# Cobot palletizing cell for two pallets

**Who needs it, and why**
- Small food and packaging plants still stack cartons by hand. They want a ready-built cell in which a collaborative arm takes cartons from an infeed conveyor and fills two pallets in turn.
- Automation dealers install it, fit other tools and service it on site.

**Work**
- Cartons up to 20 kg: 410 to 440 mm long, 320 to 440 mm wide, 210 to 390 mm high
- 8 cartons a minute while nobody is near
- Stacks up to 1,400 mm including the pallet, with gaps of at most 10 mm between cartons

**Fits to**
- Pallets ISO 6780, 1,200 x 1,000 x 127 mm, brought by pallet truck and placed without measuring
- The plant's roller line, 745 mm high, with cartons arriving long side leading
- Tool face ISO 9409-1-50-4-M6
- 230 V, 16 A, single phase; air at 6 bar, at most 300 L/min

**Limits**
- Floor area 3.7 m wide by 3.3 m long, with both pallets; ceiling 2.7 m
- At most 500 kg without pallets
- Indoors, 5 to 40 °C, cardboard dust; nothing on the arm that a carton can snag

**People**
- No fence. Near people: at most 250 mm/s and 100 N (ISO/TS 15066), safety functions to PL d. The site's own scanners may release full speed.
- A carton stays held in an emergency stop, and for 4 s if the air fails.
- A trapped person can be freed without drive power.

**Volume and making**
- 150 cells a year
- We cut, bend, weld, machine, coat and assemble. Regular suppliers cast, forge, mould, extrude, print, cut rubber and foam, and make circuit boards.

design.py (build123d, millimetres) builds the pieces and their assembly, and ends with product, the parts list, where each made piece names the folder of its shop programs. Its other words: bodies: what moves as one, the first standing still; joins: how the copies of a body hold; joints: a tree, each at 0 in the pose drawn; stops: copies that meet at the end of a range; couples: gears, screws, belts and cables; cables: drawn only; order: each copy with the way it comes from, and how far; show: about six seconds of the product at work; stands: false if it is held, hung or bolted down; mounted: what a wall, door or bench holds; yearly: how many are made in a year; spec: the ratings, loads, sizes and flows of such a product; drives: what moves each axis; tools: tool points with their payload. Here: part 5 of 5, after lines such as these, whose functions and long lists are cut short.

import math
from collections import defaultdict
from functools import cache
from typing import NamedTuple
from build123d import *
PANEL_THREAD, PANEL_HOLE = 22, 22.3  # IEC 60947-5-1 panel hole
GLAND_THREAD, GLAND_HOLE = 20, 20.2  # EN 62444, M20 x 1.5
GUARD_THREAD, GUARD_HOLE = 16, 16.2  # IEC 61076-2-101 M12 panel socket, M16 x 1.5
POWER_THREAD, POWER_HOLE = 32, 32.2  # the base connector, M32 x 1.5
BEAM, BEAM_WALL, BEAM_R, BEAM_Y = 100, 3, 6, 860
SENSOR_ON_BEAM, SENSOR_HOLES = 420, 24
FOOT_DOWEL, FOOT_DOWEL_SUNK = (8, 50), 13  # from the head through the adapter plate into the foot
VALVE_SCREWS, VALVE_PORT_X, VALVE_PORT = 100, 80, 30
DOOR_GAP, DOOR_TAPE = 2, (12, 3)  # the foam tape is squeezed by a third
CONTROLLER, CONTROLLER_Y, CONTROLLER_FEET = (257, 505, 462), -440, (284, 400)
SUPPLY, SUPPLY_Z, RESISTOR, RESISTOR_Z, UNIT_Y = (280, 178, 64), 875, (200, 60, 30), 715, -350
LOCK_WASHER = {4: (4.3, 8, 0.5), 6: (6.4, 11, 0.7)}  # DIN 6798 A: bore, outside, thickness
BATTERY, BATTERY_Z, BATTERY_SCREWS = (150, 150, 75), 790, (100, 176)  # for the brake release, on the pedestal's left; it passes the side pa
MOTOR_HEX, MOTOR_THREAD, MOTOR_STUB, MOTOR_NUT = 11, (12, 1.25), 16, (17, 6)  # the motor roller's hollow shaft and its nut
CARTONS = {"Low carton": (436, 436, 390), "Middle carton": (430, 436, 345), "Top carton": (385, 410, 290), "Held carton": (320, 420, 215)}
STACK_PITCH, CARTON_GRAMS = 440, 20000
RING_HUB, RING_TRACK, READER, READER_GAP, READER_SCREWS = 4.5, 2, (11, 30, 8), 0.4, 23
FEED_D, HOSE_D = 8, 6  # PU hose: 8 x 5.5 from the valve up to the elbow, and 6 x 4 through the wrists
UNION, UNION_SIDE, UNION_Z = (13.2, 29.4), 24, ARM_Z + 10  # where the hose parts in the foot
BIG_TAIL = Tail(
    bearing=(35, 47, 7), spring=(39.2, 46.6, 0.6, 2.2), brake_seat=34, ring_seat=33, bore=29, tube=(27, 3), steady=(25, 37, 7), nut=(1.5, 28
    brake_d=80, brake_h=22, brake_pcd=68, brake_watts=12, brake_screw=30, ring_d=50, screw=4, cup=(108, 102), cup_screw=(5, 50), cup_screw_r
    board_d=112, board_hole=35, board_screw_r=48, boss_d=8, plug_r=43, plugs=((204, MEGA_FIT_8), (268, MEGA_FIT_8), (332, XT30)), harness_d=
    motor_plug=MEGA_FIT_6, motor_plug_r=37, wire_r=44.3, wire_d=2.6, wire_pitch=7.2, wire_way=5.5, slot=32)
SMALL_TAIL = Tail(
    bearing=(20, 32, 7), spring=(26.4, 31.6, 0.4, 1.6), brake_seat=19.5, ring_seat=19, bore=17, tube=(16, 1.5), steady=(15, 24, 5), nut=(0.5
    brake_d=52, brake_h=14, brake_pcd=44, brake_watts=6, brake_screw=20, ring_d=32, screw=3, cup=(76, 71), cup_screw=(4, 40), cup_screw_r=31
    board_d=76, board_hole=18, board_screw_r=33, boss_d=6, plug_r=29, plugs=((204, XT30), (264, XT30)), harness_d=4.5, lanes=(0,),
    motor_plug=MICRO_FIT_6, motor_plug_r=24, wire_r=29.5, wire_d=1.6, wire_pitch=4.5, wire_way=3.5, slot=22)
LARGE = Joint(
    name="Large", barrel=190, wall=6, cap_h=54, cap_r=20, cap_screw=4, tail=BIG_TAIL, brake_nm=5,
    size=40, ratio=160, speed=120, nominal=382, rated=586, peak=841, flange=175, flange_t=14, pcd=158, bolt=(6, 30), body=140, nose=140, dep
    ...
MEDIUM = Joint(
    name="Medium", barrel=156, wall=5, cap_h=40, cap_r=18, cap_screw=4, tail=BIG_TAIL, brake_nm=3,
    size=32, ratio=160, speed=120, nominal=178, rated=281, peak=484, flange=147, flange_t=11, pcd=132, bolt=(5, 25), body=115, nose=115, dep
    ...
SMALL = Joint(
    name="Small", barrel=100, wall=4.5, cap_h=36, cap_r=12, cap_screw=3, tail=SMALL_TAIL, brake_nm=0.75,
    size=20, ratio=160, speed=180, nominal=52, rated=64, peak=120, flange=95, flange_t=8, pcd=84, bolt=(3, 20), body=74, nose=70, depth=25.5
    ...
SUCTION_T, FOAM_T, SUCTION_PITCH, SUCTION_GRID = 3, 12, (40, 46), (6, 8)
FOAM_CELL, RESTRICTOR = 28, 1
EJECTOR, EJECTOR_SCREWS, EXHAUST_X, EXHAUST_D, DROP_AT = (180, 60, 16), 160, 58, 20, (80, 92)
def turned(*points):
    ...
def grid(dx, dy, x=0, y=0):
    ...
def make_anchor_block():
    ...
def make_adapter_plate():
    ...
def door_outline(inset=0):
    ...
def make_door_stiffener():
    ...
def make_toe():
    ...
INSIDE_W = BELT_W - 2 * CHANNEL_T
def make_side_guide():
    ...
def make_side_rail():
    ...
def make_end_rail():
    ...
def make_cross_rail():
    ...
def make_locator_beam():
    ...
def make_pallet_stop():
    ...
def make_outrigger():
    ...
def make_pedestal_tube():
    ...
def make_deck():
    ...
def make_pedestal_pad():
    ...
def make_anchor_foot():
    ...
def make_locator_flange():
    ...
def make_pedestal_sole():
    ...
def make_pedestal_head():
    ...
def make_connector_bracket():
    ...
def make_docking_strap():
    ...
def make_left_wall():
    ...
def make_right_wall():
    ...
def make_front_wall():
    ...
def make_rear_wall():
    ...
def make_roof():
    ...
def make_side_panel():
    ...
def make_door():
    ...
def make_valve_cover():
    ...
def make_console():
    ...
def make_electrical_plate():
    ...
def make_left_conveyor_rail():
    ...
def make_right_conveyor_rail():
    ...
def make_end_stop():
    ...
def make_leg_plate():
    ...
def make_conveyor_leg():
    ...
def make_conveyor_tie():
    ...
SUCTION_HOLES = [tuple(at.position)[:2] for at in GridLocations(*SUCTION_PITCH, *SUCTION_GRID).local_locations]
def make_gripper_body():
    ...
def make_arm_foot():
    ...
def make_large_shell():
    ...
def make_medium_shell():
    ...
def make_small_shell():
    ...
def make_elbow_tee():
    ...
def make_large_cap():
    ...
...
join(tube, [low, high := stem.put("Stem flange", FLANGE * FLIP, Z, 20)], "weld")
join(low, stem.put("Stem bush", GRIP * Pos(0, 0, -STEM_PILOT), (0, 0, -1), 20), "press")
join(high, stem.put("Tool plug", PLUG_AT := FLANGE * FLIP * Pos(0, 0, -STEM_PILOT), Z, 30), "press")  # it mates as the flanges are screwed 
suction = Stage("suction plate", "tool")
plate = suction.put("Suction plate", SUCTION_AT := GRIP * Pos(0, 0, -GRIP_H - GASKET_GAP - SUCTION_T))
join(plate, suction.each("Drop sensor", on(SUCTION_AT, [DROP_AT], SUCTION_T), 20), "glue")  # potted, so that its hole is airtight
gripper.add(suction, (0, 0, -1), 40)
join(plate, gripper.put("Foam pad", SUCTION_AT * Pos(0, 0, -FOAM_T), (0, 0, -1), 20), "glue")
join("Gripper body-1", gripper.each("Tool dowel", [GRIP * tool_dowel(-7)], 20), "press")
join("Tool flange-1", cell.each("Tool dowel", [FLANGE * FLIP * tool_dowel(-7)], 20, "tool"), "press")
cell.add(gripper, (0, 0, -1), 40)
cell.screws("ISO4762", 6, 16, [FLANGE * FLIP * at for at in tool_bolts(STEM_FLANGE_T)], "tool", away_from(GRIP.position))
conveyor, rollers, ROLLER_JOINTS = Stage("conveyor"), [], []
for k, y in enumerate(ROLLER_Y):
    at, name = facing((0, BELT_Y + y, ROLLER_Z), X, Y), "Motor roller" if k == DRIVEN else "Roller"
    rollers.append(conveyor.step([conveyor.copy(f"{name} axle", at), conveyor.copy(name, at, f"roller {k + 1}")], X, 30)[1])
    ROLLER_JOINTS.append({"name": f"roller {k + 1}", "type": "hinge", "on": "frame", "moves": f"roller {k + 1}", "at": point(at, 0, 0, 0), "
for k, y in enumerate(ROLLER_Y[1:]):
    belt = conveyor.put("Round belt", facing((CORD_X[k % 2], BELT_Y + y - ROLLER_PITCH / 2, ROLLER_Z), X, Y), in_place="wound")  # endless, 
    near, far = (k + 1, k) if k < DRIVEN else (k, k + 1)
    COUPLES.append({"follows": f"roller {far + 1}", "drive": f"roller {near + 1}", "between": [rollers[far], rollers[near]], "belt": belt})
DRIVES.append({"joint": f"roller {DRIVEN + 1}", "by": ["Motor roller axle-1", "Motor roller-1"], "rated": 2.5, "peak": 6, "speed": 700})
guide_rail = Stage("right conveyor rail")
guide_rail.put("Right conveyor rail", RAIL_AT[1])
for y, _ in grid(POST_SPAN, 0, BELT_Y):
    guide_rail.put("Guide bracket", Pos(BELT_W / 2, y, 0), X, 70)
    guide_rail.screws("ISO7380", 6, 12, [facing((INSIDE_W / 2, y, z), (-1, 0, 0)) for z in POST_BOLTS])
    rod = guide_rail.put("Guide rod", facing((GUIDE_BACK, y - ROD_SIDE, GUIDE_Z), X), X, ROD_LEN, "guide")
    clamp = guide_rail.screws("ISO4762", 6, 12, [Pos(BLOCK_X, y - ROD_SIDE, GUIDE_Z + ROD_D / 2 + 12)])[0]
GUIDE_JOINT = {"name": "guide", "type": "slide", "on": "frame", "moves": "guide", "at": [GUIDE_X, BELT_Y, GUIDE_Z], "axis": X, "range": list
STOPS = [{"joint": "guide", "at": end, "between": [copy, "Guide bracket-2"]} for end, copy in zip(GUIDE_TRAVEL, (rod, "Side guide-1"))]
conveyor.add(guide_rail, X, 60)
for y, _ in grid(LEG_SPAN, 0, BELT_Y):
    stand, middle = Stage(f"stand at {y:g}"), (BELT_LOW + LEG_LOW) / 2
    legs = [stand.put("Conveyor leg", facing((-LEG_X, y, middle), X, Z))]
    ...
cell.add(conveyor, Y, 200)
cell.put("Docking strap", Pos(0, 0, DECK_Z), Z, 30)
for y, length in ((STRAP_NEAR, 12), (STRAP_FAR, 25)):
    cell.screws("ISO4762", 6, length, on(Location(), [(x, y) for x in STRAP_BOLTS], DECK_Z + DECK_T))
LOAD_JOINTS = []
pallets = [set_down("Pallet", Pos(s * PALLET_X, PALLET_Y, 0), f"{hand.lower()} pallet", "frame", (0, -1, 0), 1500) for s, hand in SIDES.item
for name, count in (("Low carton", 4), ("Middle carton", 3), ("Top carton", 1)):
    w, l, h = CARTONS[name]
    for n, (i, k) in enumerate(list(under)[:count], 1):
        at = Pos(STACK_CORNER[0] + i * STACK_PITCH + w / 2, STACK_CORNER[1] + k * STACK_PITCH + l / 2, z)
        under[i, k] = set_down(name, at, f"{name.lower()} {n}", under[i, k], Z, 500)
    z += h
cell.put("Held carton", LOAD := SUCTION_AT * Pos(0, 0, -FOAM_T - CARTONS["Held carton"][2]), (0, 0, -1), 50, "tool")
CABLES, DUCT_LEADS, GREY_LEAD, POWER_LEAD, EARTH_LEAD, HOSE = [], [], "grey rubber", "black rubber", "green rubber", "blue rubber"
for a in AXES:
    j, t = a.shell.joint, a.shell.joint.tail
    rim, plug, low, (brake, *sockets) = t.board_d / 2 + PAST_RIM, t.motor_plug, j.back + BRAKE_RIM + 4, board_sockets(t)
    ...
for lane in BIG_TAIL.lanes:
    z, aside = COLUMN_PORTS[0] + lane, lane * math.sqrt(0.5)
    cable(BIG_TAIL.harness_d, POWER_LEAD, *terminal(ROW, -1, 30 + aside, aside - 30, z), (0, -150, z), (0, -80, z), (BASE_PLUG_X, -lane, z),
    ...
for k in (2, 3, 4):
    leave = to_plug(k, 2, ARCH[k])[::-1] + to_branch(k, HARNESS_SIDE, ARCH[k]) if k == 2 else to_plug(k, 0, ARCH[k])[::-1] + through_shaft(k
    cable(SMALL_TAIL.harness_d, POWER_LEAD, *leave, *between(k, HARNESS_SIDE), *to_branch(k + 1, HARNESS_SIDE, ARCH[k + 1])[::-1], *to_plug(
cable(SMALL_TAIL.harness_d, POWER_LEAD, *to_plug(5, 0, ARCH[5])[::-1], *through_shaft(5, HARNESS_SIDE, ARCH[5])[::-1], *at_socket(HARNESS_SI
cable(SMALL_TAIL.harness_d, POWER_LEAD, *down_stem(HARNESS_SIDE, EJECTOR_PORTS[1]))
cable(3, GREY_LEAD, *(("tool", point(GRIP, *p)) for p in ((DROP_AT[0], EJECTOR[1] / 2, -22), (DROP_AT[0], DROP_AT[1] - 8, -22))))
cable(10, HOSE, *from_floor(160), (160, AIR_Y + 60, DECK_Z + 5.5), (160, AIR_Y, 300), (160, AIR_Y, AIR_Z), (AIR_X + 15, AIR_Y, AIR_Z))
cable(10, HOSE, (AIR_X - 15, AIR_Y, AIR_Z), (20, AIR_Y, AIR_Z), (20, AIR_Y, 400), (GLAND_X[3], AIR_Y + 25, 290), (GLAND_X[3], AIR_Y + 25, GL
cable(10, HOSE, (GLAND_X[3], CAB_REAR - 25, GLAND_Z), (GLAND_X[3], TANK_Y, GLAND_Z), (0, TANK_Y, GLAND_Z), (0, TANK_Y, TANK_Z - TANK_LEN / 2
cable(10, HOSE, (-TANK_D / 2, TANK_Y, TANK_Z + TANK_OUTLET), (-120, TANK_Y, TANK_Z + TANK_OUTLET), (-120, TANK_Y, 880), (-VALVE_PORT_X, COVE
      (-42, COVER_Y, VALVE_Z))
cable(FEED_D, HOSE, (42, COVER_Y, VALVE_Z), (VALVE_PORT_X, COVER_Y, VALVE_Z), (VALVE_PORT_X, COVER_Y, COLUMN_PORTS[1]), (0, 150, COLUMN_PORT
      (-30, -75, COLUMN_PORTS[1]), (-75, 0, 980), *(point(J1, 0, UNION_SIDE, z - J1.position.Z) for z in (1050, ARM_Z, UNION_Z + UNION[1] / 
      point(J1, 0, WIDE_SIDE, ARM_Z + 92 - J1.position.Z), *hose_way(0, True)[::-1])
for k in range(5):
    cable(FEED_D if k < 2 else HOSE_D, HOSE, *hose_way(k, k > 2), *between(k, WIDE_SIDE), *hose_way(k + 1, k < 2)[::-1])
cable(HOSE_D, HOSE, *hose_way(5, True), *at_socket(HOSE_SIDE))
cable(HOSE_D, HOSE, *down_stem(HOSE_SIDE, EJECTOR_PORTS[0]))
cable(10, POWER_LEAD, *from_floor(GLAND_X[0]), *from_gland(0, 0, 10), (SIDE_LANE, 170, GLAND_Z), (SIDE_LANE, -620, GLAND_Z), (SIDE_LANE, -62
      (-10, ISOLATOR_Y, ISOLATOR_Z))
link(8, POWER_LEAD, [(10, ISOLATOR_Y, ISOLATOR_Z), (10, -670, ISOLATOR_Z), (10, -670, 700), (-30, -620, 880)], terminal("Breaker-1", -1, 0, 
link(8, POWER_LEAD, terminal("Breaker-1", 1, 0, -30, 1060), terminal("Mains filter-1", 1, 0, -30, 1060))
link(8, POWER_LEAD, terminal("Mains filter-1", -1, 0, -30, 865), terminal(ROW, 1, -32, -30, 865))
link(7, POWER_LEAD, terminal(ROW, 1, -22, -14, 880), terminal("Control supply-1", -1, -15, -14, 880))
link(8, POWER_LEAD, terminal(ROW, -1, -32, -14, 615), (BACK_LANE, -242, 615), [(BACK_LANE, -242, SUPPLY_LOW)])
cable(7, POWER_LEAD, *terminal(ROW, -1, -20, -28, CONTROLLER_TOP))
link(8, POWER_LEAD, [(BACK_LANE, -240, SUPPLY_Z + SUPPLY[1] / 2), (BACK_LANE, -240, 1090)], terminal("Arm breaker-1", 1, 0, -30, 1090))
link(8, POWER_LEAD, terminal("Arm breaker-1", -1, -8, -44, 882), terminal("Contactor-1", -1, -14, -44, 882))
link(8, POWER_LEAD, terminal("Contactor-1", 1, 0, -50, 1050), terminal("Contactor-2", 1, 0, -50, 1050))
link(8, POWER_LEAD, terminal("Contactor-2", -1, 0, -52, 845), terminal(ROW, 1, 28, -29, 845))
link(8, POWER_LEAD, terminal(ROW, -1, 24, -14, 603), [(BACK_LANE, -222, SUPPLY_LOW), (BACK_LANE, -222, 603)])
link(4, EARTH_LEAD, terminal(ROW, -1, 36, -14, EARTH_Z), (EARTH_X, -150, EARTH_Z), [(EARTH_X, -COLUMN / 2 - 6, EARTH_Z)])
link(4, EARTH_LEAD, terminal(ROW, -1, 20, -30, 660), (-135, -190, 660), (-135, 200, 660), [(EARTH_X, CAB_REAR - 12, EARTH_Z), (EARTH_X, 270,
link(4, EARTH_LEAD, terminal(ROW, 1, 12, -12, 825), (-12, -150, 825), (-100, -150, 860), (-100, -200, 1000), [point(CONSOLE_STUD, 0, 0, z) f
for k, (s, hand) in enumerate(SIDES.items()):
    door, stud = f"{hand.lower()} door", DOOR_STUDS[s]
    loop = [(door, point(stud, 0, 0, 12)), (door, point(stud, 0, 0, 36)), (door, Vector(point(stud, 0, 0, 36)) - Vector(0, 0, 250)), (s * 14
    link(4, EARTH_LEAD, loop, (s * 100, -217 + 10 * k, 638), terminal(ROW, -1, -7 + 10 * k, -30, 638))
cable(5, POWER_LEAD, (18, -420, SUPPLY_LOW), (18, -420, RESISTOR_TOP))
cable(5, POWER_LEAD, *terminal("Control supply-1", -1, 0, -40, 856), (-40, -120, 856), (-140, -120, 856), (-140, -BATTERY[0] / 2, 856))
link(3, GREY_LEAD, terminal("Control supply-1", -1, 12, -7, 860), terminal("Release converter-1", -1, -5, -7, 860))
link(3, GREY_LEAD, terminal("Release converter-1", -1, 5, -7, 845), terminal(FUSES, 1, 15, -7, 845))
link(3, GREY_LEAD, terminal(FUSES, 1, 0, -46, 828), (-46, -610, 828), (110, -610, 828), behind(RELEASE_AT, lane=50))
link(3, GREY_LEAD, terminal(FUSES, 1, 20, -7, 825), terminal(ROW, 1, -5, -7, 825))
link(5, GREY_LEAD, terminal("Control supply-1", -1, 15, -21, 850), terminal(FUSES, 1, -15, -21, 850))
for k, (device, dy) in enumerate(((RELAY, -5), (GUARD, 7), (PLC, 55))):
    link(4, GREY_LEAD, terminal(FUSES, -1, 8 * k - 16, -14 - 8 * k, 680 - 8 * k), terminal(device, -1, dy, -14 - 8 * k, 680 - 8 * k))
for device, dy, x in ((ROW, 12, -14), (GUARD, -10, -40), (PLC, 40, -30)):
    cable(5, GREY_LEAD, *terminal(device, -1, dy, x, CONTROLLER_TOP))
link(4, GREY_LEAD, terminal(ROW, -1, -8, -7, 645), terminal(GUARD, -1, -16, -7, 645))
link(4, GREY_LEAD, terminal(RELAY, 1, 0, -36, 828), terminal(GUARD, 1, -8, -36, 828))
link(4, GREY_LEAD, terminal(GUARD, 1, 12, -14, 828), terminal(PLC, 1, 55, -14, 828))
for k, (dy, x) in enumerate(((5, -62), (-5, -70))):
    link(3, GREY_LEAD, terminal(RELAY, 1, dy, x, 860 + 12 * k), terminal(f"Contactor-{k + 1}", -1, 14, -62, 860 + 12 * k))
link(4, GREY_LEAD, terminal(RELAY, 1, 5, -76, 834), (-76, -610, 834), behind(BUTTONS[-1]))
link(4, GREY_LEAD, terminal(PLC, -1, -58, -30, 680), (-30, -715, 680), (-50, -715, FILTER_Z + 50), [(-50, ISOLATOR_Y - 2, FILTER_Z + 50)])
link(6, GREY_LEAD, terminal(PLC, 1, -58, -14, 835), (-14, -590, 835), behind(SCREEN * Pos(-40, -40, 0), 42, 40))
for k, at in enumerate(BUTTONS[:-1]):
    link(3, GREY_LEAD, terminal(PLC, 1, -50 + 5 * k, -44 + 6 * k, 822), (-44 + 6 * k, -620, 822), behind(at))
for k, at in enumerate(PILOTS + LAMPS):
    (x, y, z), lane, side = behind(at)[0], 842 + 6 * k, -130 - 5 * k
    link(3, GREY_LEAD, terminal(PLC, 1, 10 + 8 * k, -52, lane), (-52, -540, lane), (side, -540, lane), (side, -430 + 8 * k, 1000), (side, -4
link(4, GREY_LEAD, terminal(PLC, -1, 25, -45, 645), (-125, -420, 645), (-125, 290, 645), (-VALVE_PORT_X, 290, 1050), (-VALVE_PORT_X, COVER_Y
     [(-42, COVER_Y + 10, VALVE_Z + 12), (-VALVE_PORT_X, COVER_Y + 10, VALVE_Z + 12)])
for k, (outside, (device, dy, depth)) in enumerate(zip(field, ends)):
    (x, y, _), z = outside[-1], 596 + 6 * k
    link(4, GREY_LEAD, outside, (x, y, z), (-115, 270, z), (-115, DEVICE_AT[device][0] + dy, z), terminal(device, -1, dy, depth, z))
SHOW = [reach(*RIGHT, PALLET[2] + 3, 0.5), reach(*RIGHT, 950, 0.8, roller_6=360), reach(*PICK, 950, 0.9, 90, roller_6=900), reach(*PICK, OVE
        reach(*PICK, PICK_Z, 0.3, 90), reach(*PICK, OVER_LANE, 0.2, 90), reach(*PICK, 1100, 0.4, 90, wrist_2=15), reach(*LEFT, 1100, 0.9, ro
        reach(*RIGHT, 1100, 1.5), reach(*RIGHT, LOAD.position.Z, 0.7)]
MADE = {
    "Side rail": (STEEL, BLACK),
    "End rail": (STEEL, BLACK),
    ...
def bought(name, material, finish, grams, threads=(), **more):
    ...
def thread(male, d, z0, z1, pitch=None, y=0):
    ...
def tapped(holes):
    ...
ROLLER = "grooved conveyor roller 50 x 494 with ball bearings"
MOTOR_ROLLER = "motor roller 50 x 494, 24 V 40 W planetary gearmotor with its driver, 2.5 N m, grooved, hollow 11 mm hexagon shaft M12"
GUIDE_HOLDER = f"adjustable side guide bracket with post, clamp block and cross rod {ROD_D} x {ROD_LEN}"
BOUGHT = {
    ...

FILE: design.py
    "Roller": bought(ROLLER, "steel", "zinc steel", 950), "Roller axle": bought(ROLLER, "steel", "zinc steel", 450, tapped(axle_threads())),
    "Motor roller": bought(MOTOR_ROLLER, "steel", "zinc steel", 950),
    "Motor roller axle": bought(MOTOR_ROLLER, "steel", "zinc steel", 1500, [*tapped(axle_threads(True)), thread(True, MOTOR_THREAD[0], INSIDE_W / 2 + MOTOR_STUB, INSIDE_W / 2, MOTOR_THREAD[1])]),
    "Motor roller nut": bought("thin hexagon nut M12 x 1.25", "steel", "zinc steel", 7, [thread(False, MOTOR_THREAD[0], MOTOR_NUT[1], 0, MOTOR_THREAD[1])]),
    "Round belt": bought("round drive belt 5 mm, endless, 290 long", "TPU", "clear", 7),
    "Guide bracket": bought(GUIDE_HOLDER, "stainless steel 304", "stainless steel", 730, tapped(bracket_threads())),
    "Guide rod": bought(GUIDE_HOLDER, "stainless steel 304", "stainless steel", 150, tapped(rod_threads())),
    "Clinch nut": {"bought": "CLINCH M4"}, "Earth stud": {"bought": "STUD M4x12"}, "Nut M4": {"bought": "ISO4032 M4"}, "Nut M6": {"bought": "ISO4032 M6"}, "Nut M10": {"bought": "ISO4032 M10"},
    **{f"Toothed washer M{m}": bought(f"toothed lock washer DIN 6798 A, M{m}", "spring steel", "zinc steel", grams) for m, grams in ((4, 0.14), (6, 0.35))},
    **{name: {"bought": size} for name, size in STANDARD.items()},
    "Button screw M8x16": {"bought": "ISO7380 M8x16", "finish": "zinc steel"},
    "Pallet": bought("pallet 1200 x 1000, ISO 6780", "pine", "#b88c6c paint", 22000, prop=True),
    **{name: bought(f"filled carton {w} x {l} x {h}", "card", "#c79f6c paint", CARTON_GRAMS, prop=True) for name, (w, l, h) in CARTONS.items()},
    "Held carton": bought("carton", "card", "#a9a384 paint", 900, prop=True),  # what it holds is the payload
}


def placed(name, piece):
    return [at * piece for at in PLACES[name]]


if __name__ == "__main__":
    assembly = Compound(children=[
        *placed("Side rail", make_side_rail()),  # Side rail
        *placed("End rail", make_end_rail()),  # End rail
        *placed("Cross rail", make_cross_rail()),  # Cross rail
        *placed("Locator beam", make_locator_beam()),  # Locator beam
        *placed("Pallet stop", make_pallet_stop()),  # Pallet stop
        *placed("Pedestal tube", make_pedestal_tube()),  # Pedestal tube
        *placed("Outrigger", make_outrigger()),  # Outrigger
        *placed("Deck", make_deck()),  # Deck
        *placed("Pedestal pad", make_pedestal_pad()),  # Pedestal pad
        *placed("Anchor foot", make_anchor_foot()),  # Anchor foot
        *placed("Anchor block", make_anchor_block()),  # Anchor block
        *placed("Locator flange", make_locator_flange()),  # Locator flange
        *placed("Pedestal sole", make_pedestal_sole()),  # Pedestal sole
        *placed("Pedestal head", make_pedestal_head()),  # Pedestal head
        *placed("Docking strap", make_docking_strap()),  # Docking strap
        *placed("Adapter plate", make_adapter_plate()),  # Adapter plate
        *placed("Left wall", make_left_wall()),  # Left wall
        *placed("Right wall", make_right_wall()),  # Right wall
        *placed("Front wall", make_front_wall()),  # Front wall
        *placed("Rear wall", make_rear_wall()),  # Rear wall
        *placed("Roof", make_roof()),  # Roof
        *placed("Side panel", make_side_panel()),  # Side panel
        *placed("Door", make_door()),  # Door
        *placed("Valve cover", make_valve_cover()),  # Valve cover
        *placed("Console", make_console()),  # Console
        *placed("Door stiffener", make_door_stiffener()),  # Door stiffener
        *placed("Toe", make_toe()),  # Toe
        *placed("Electrical plate", make_electrical_plate()),  # Electrical plate
        *placed("Connector bracket", make_connector_bracket()),  # Connector bracket
        *placed("Left conveyor rail", make_left_conveyor_rail()),  # Left conveyor rail
        *placed("Right conveyor rail", make_right_conveyor_rail()),  # Right conveyor rail
        *placed("End stop", make_end_stop()),  # End stop
        *placed("Leg plate", make_leg_plate()),  # Leg plate
        *placed("Conveyor leg", make_conveyor_leg()),  # Conveyor leg
        *placed("Conveyor tie", make_conveyor_tie()),  # Conveyor tie
        *placed("Side guide", make_side_guide()),  # Side guide
        *placed("Arm foot", make_arm_foot()),  # Arm foot
        *placed("Large shell", make_large_shell()),  # Large shell
        *placed("Medium shell", make_medium_shell()),  # Medium shell
        *placed("Small shell", make_small_shell()),  # Small shell
        *placed("Elbow tee", make_elbow_tee()),  # Elbow tee
        *placed("Large cap", make_large_cap()),  # Large cap
        *placed("Large motor housing", make_large_motor_housing()),  # Large motor housing
        *placed("Large rotor shaft", make_large_rotor_shaft()),  # Large rotor shaft
        *placed("Large hub", make_large_hub()),  # Large hub
        *placed("Large output shaft", make_large_output_shaft()),  # Large output shaft
        *placed("Large band", make_large_band()),  # Large band
        *placed("Medium cap", make_medium_cap()),  # Medium cap
        *placed("Medium motor housing", make_medium_motor_housing()),  # Medium motor housing
        *placed("Medium rotor shaft", make_medium_rotor_shaft()),  # Medium rotor shaft
        *placed("Medium hub", make_medium_hub()),  # Medium hub
        *placed("Medium output shaft", make_medium_output_shaft()),  # Medium output shaft
        *placed("Medium band", make_medium_band()),  # Medium band
        *placed("Small cap", make_small_cap()),  # Small cap
        *placed("Small motor housing", make_small_motor_housing()),  # Small motor housing
        *placed("Small rotor shaft", make_small_rotor_shaft()),  # Small rotor shaft
        *placed("Small hub", make_small_hub()),  # Small hub
        *placed("Small output shaft", make_small_output_shaft()),  # Small output shaft
        *placed("Small band", make_small_band()),  # Small band
        *placed("Large board carrier", make_large_board_carrier()),  # Large board carrier
        *placed("Small board carrier", make_small_board_carrier()),  # Small board carrier
        *placed("Large thermal pad", make_large_thermal_pad()),  # Large thermal pad
        *placed("Small thermal pad", make_small_thermal_pad()),  # Small thermal pad
        *placed("Large drive board", make_large_drive_board()),  # Large drive board
        *placed("Small drive board", make_small_drive_board()),  # Small drive board
        *placed("Shoulder adapter", make_shoulder_adapter()),  # Shoulder adapter
        *placed("Wrist adapter", make_wrist_adapter()),  # Wrist adapter
        *placed("Upper arm tube", make_upper_arm_tube()),  # Upper arm tube
        *placed("Forearm tube", make_forearm_tube()),  # Forearm tube
        *placed("Tool flange", make_tool_flange()),  # Tool flange
        *placed("Stem flange", make_stem_flange()),  # Stem flange
        *placed("Stem tube", make_stem_tube()),  # Stem tube
        *placed("Gripper body", make_gripper_body()),  # Gripper body
        *placed("Gripper gasket", make_gripper_gasket()),  # Gripper gasket
        *placed("Suction plate", make_suction_plate()),  # Suction plate
        *placed("Foam pad", make_foam_pad()),  # Foam pad
        *placed("Large reducer case", make_reducer_case(LARGE)),  # Large reducer case
        *placed("Large reducer output", make_reducer_output(LARGE)),  # Large reducer output
        *placed("Large reducer input", make_reducer_input(LARGE)),  # Large reducer input
        *placed("Large motor stator", make_stator(LARGE)),  # Large motor stator
        *placed("Large motor rotor", make_motor_rotor(LARGE)),  # Large motor rotor
        *placed("Large V-ring", make_v_ring(LARGE)),  # Large V-ring
        *placed("Large cap seal", make_cap_tape(LARGE)),  # Large cap seal
        *placed("Medium reducer case", make_reducer_case(MEDIUM)),  # Medium reducer case
        *placed("Medium reducer output", make_reducer_output(MEDIUM)),  # Medium reducer output
        *placed("Medium reducer input", make_reducer_input(MEDIUM)),  # Medium reducer input
        *placed("Medium motor stator", make_stator(MEDIUM)),  # Medium motor stator
        *placed("Medium motor rotor", make_motor_rotor(MEDIUM)),  # Medium motor rotor
        *placed("Medium V-ring", make_v_ring(MEDIUM)),  # Medium V-ring
        *placed("Medium cap seal", make_cap_tape(MEDIUM)),  # Medium cap seal
        *placed("Small reducer case", make_reducer_case(SMALL)),  # Small reducer case
        *placed("Small reducer output", make_reducer_output(SMALL)),  # Small reducer output
        *placed("Small reducer input", make_reducer_input(SMALL)),  # Small reducer input
        *placed("Small motor stator", make_stator(SMALL)),  # Small motor stator
        *placed("Small motor rotor", make_motor_rotor(SMALL)),  # Small motor rotor
        *placed("Small seal case", make_seal_case(SMALL)),  # Small seal case
        *placed("Small face seal", make_face_seal(SMALL)),  # Small face seal
        *placed("Small cap seal", make_cap_tape(SMALL)),  # Small cap seal
        *placed("Large bearing inner ring", make_bearing_ring(BIG_TAIL.bearing, False)),  # Large bearing inner ring
        *placed("Large bearing outer ring", make_bearing_ring(BIG_TAIL.bearing, True)),  # Large bearing outer ring
        *placed("Large wave washer", make_wave_washer(BIG_TAIL)),  # Large wave washer
        *placed("Large brake", make_brake(BIG_TAIL)),  # Large brake
        *placed("Large brake disc", make_brake_disc(BIG_TAIL)),  # Large brake disc
        *placed("Medium brake", make_brake(BIG_TAIL)),  # Medium brake
        *placed("Medium brake disc", make_brake_disc(BIG_TAIL)),  # Medium brake disc
        *placed("Large motor encoder ring", make_motor_ring(BIG_TAIL)),  # Large motor encoder ring
        *placed("Large output encoder ring", make_output_ring(BIG_TAIL)),  # Large output encoder ring
        *placed("Large encoder reader", make_unit(READER, reader_threads(), 1)),  # Large encoder reader
        *placed("Large shaft bush", make_shaft_bush(BIG_TAIL)),  # Large shaft bush
        *placed("Large steady inner ring", make_bearing_ring(BIG_TAIL.steady, False)),  # Large steady inner ring
        *placed("Large steady outer ring", make_bearing_ring(BIG_TAIL.steady, True)),  # Large steady outer ring
        *placed("Large shaft nut", make_hexagon(*BIG_TAIL.nut[1:], BIG_TAIL.steady[0], 0.5)),  # Large shaft nut
        *placed("Small bearing inner ring", make_bearing_ring(SMALL_TAIL.bearing, False)),  # Small bearing inner ring
        *placed("Small bearing outer ring", make_bearing_ring(SMALL_TAIL.bearing, True)),  # Small bearing outer ring
        *placed("Small wave washer", make_wave_washer(SMALL_TAIL)),  # Small wave washer
        *placed("Small brake", make_brake(SMALL_TAIL)),  # Small brake
        *placed("Small brake disc", make_brake_disc(SMALL_TAIL)),  # Small brake disc
        *placed("Small motor encoder ring", make_motor_ring(SMALL_TAIL)),  # Small motor encoder ring
        *placed("Small output encoder ring", make_output_ring(SMALL_TAIL)),  # Small output encoder ring
        *placed("Small encoder reader", make_unit(READER, reader_threads(), 1)),  # Small encoder reader
        *placed("Small shaft bush", make_shaft_bush(SMALL_TAIL)),  # Small shaft bush
        *placed("Small steady inner ring", make_bearing_ring(SMALL_TAIL.steady, False)),  # Small steady inner ring
        *placed("Small steady outer ring", make_bearing_ring(SMALL_TAIL.steady, True)),  # Small steady outer ring
        *placed("Small shaft nut", make_hexagon(*SMALL_TAIL.nut[1:], SMALL_TAIL.steady[0], 0.5)),  # Small shaft nut
        *placed("Grommet", make_grommet()),  # Grommet
        *placed("Ejector", make_ejector()),  # Ejector
        *placed("Drop sensor", turned((0, -8), (6, -8), (6, 0), (8, 0), (8, 18), (0, 18))),  # Drop sensor
        *placed("Foot dowel", make_dowel(*FOOT_DOWEL)),  # Foot dowel
        *placed("Dowel 3x10", make_dowel(3, 10)),  # Dowel 3x10
        *placed("Dowel 3x12", make_dowel(3, 12)),  # Dowel 3x12
        *placed("Dowel 4x12", make_dowel(4, 12)),  # Dowel 4x12
        *placed("Dowel 4x16", make_dowel(4, 16)),  # Dowel 4x16
        *placed("Dowel 5x14", make_dowel(5, 14)),  # Dowel 5x14
        *placed("Dowel 5x20", make_dowel(5, 20)),  # Dowel 5x20
        *placed("Dowel 6x20", make_dowel(6, 20)),  # Dowel 6x20
        *placed("Dowel 8x20", make_dowel(8, 20)),  # Dowel 8x20
        *placed("Tool dowel", make_dowel(6, 14)),  # Tool dowel
        *placed("Beam plug", make_tube_plug(BEAM, BEAM_WALL, BEAM_R)),  # Beam plug
        *placed("Stem bush", make_stem_bush()),  # Stem bush
        *placed("Hose union", make_ring(FEED_D + 0.2, UNION[0], 0, UNION[1])),  # Hose union
        *placed("Large swivel elbow", make_swivel(FEED_D, FEED_D)),  # Large swivel elbow
        *placed("Medium swivel elbow", make_swivel(FEED_D, HOSE_D)),  # Medium swivel elbow
        *placed("Swivel elbow", make_swivel(HOSE_D, HOSE_D)),  # Swivel elbow
        *placed("Base connector", make_base_connector()),  # Base connector
        *placed("Connector nut", make_hexagon(36, 5, POWER_THREAD)),  # Connector nut
        *placed("Tool socket", make_coupling(False)),  # Tool socket
        *placed("Tool plug", make_coupling(True)),  # Tool plug
        *placed("O-ring 24", make_o_ring(24)),  # O-ring 24
        *placed("Door seal", make_tape(door_outline, DOOR_TAPE[0])),  # Door seal
        *placed("Panel seal", make_panel_tape()),  # Panel seal
        *placed("Head seal", make_head_seal()),  # Head seal
        *placed("Weld nut M8", make_weld_nut()),  # Weld nut M8

        *placed("Rivet nut M6", make_rivet_nut()),  # Rivet nut M6
        *placed("Nut M10", make_hexagon(16, 8.4, 10)),  # Nut M10
        *placed("Levelling foot", make_levelling_foot()),  # Levelling foot
        *placed("Photo sensor", make_unit((32, 20, 12), through(grid(SENSOR_HOLES, 0), 3, 12), 2)),  # Photo sensor
        *placed("Air unit", make_air_unit()),  # Air unit
        *placed("Air receiver", make_air_receiver()),  # Air receiver
        *placed("Air valve", make_unit((84, 50, 45), through(grid(VALVE_SCREWS, 0), 4, 4), feet=(VALVE_SCREWS + 12, 30, 4))),  # Air valve
        *placed("Arm controller", make_unit(CONTROLLER, through(grid(*CONTROLLER_FEET), 6, 3), 8, (CONTROLLER_FEET[0] + 16, CONTROLLER_FEET[1] + 30, 3))),  # Arm controller
        *placed("Drive supply", make_unit(SUPPLY, through(grid(SUPPLY[0] + 16, SUPPLY[1] - 40), 4, 2), feet=(SUPPLY[0] + 28, SUPPLY[1] - 20, 2))),  # Drive supply
        *placed("Braking resistor", make_unit(RESISTOR, through(grid(RESISTOR[0] + 16, 0), 4, 2), feet=(RESISTOR[0] + 28, 40, 2))),  # Braking resistor
        *placed("DIN rail", make_din_rail()),  # DIN rail
        *placed("Wiring duct", make_wiring_duct()),  # Wiring duct
        *placed("Breaker", make_din_device(*DEVICES["Breaker"])),  # Breaker
        *placed("Arm breaker", make_din_device(*DEVICES["Arm breaker"])),  # Arm breaker
        *placed("Fuse row", make_din_device(*DEVICES["Fuse row"])),  # Fuse row
        *placed("Safety controller", make_din_device(*DEVICES["Safety controller"])),  # Safety controller
        *placed("Mains filter", make_din_device(*DEVICES["Mains filter"])),  # Mains filter
        *placed("Control supply", make_din_device(*DEVICES["Control supply"])),  # Control supply
        *placed("Contactor", make_din_device(*DEVICES["Contactor"])),  # Contactor
        *placed("PLC", make_din_device(*DEVICES["PLC"])),  # PLC
        *placed("Safety relay", make_din_device(*DEVICES["Safety relay"])),  # Safety relay
        *placed("Terminal row", make_din_device(*DEVICES["Terminal row"])),  # Terminal row
        *placed("Release converter", make_din_device(*DEVICES["Release converter"])),  # Release converter
        *placed("Release battery", make_unit(BATTERY, through(grid(*BATTERY_SCREWS), 6, 3), 3, (BATTERY_SCREWS[0] + 30, BATTERY_SCREWS[1] + 16, 3))),  # Release battery
        *placed("Filter fan", make_filter(True)),  # Filter fan
        *placed("Outlet filter", make_filter(False)),  # Outlet filter
        *placed("Isolator", make_isolator()),  # Isolator
        *placed("Touchscreen", make_touchscreen()),  # Touchscreen
        *placed("Push button", make_panel_unit([(14.5, 0), (14.5, 5), (12, 7), (11, 7), (11, 10)], 30)),  # Push button
        *placed("Release switch", make_key_switch()),  # Release switch
        *placed("Emergency stop", make_panel_unit([(15, 0), (15, 8), (11, 8), (11, 18), (20, 18), (20, 26), (15, 32)], 30)),  # Emergency stop
        *placed("Station lamp", make_panel_unit([(27, 0), (27, 24), (23, 28)], 30)),  # Station lamp
        *placed("Lamp dome", make_lamp_dome()),  # Lamp dome
        *placed("Cable gland", make_gland()),  # Cable gland
        *placed("Air inlet", make_air_inlet()),  # Air inlet
        *placed("Guard socket", make_guard_socket()),  # Guard socket
        *placed("Socket nut", make_hexagon(19, 3, GUARD_THREAD)),  # Socket nut
        *placed("Gland nut", make_hexagon(26, 6, GLAND_THREAD)),  # Gland nut
        *placed("Panel nut", make_hexagon(27, 4, PANEL_THREAD)),  # Panel nut
        *placed("Hinge pin half", make_hinge_half(1, False)),  # Hinge pin half
        *placed("Left hinge leaf", make_hinge_half(-1, True)),  # Left hinge leaf
        *placed("Right hinge leaf", make_hinge_half(1, True)),  # Right hinge leaf
        *placed("Lock body", make_lock_body()),  # Lock body
        *placed("Lock handle", make_lock_handle()),  # Lock handle
        *placed("Lock cam", make_lock_cam()),  # Lock cam
        *placed("Roller", make_roller()),  # Roller
        *placed("Roller axle", make_roller_axle(False)),  # Roller axle
        *placed("Motor roller", make_roller()),  # Motor roller
        *placed("Motor roller axle", make_roller_axle(True)),  # Motor roller axle
        *placed("Motor roller nut", make_hexagon(*MOTOR_NUT, MOTOR_THREAD[0])),  # Motor roller nut
        *placed("Round belt", make_round_belt()),  # Round belt
        *placed("Guide bracket", make_guide_bracket()),  # Guide bracket
        *placed("Guide rod", make_guide_rod()),  # Guide rod
        *placed("Clinch nut", make_clinch_nut()),  # Clinch nut
        *placed("Earth stud", make_earth_stud()),  # Earth stud
        *placed("Toothed washer M4", make_lock_washer(*LOCK_WASHER[4])),  # Toothed washer M4
        *placed("Toothed washer M6", make_lock_washer(*LOCK_WASHER[6])),  # Toothed washer M6
        *placed("Nut M4", make_hexagon(7, 3.2, 4)),  # Nut M4
        *placed("Nut M6", make_hexagon(10, 5.2, 6)),  # Nut M6
        *placed("Pallet", make_pallet()),  # Pallet
        *placed("Low carton", make_carton(*CARTONS["Low carton"])),  # Low carton
        *placed("Middle carton", make_carton(*CARTONS["Middle carton"])),  # Middle carton
        *placed("Top carton", make_carton(*CARTONS["Top carton"])),  # Top carton
        *placed("Held carton", make_carton(*CARTONS["Held carton"])),  # Held carton
        *placed("Button screw M4x6", make_screw("ISO7380", 4, 6)),  # Button screw M4x6
        *placed("Button screw M4x8", make_screw("ISO7380", 4, 8)),  # Button screw M4x8
        *placed("Button screw M4x12", make_screw("ISO7380", 4, 12)),  # Button screw M4x12
        *placed("Button screw M6x12", make_screw("ISO7380", 6, 12)),  # Button screw M6x12
        *placed("Button screw M6x16", make_screw("ISO7380", 6, 16)),  # Button screw M6x16
        *placed("Button screw M8x16", make_screw("ISO7380", 8, 16)),  # Button screw M8x16
        *placed("Countersunk screw M3x12", make_screw("ISO10642", 3, 12)),  # Countersunk screw M3x12
        *placed("Countersunk screw M4x14", make_screw("ISO10642", 4, 14)),  # Countersunk screw M4x14
        *placed("Countersunk screw M4x40", make_screw("ISO10642", 4, 40)),  # Countersunk screw M4x40
        *placed("Countersunk screw M5x12", make_screw("ISO10642", 5, 12)),  # Countersunk screw M5x12
        *placed("Countersunk screw M5x50", make_screw("ISO10642", 5, 50)),  # Countersunk screw M5x50
        *placed("Countersunk screw M6x16", make_screw("ISO10642", 6, 16)),  # Countersunk screw M6x16
        *placed("Countersunk screw M6x20", make_screw("ISO10642", 6, 20)),  # Countersunk screw M6x20
        *placed("Set screw M3x4", make_screw("ISO4026", 3, 4)),  # Set screw M3x4
        *placed("Socket screw M3x10", make_screw("ISO4762", 3, 10)),  # Socket screw M3x10
        *placed("Socket screw M3x16", make_screw("ISO4762", 3, 16)),  # Socket screw M3x16
        *placed("Socket screw M3x20", make_screw("ISO4762", 3, 20)),  # Socket screw M3x20
        *placed("Socket screw M4x12", make_screw("ISO4762", 4, 12)),  # Socket screw M4x12
        *placed("Socket screw M4x16", make_screw("ISO4762", 4, 16)),  # Socket screw M4x16
        *placed("Socket screw M4x20", make_screw("ISO4762", 4, 20)),  # Socket screw M4x20
        *placed("Socket screw M4x30", make_screw("ISO4762", 4, 30)),  # Socket screw M4x30
        *placed("Socket screw M4x50", make_screw("ISO4762", 4, 50)),  # Socket screw M4x50
        *placed("Socket screw M5x20", make_screw("ISO4762", 5, 20)),  # Socket screw M5x20
        *placed("Socket screw M5x25", make_screw("ISO4762", 5, 25)),  # Socket screw M5x25
        *placed("Socket screw M6x12", make_screw("ISO4762", 6, 12)),  # Socket screw M6x12
        *placed("Socket screw M6x16", make_screw("ISO4762", 6, 16)),  # Socket screw M6x16
        *placed("Socket screw M6x20", make_screw("ISO4762", 6, 20)),  # Socket screw M6x20
        *placed("Socket screw M6x25", make_screw("ISO4762", 6, 25)),  # Socket screw M6x25
        *placed("Socket screw M6x30", make_screw("ISO4762", 6, 30)),  # Socket screw M6x30
        *placed("Socket screw M8x20", make_screw("ISO4762", 8, 20)),  # Socket screw M8x20
        *placed("Socket screw M8x50", make_screw("ISO4762", 8, 50)),  # Socket screw M8x50
        *placed("Socket screw M10x16", make_screw("ISO4762", 10, 16)),  # Socket screw M10x16
        *placed("Socket screw M10x35", make_screw("ISO4762", 10, 35)),  # Socket screw M10x35
        *placed("Socket screw M12x30", make_screw("ISO4762", 12, 30)),  # Socket screw M12x30
        *placed("Tapping screw 4.2x13", make_screw("TAPPING", 4.2, 13)),  # Tapping screw 4.2x13
    ])

product = {
    "name": "Dual-station cobot palletizing cell",
    "yearly": 150,
    "pieces": {**{name: {"folder": name.lower().replace(" ", "_"), "material": material, "finish": finish} for name, (material, finish) in MADE.items()}, **BOUGHT},
    "bodies": BODIES,
    "joins": JOINS,
    "joints": ARM_JOINTS + ROLLER_JOINTS + [GUIDE_JOINT] + DOOR_JOINTS + LOAD_JOINTS,
    "stops": STOPS,
    "couples": COUPLES,
    "drives": DRIVES,
    "tools": [{"on": "Tool flange-1", "at": point(FLANGE, 0, 0, 0), "payload_kg": 20}],  # the carton; the flange carries the gripper as well
    "cables": CABLES,
    "order": ORDER,
    "show": SHOW,
    "stands": False,
    "mounted": [f"Anchor foot-{k + 1}" for k in range(len(PLACES["Anchor foot"]))],
    "spec": {"grams": 457000, "volts": 230, "watts": 3400,
             "loads": [{"on": "Gripper body-1", "newtons": 260, "way": [0, 0, -1]}, {"on": "Motor roller-1", "newtons": 100, "way": [0, 0, -1]},  # a carton, lifted at 3 m/s2 and rolling
                       *({"joint": a.name, "newton_metres": a.shell.joint.peak} for a in AXES)],
             "mates": [["Tool flange-1", "PCD 50"]],
             "flows": [{"of": "air", "bar": 0.6, "in": point(SUCTION_AT, *SUCTION_HOLES[0], SUCTION_T / 2), "out": point(GRIP, EXHAUST_X, 0, -2), "bore": RESTRICTOR}]},
}
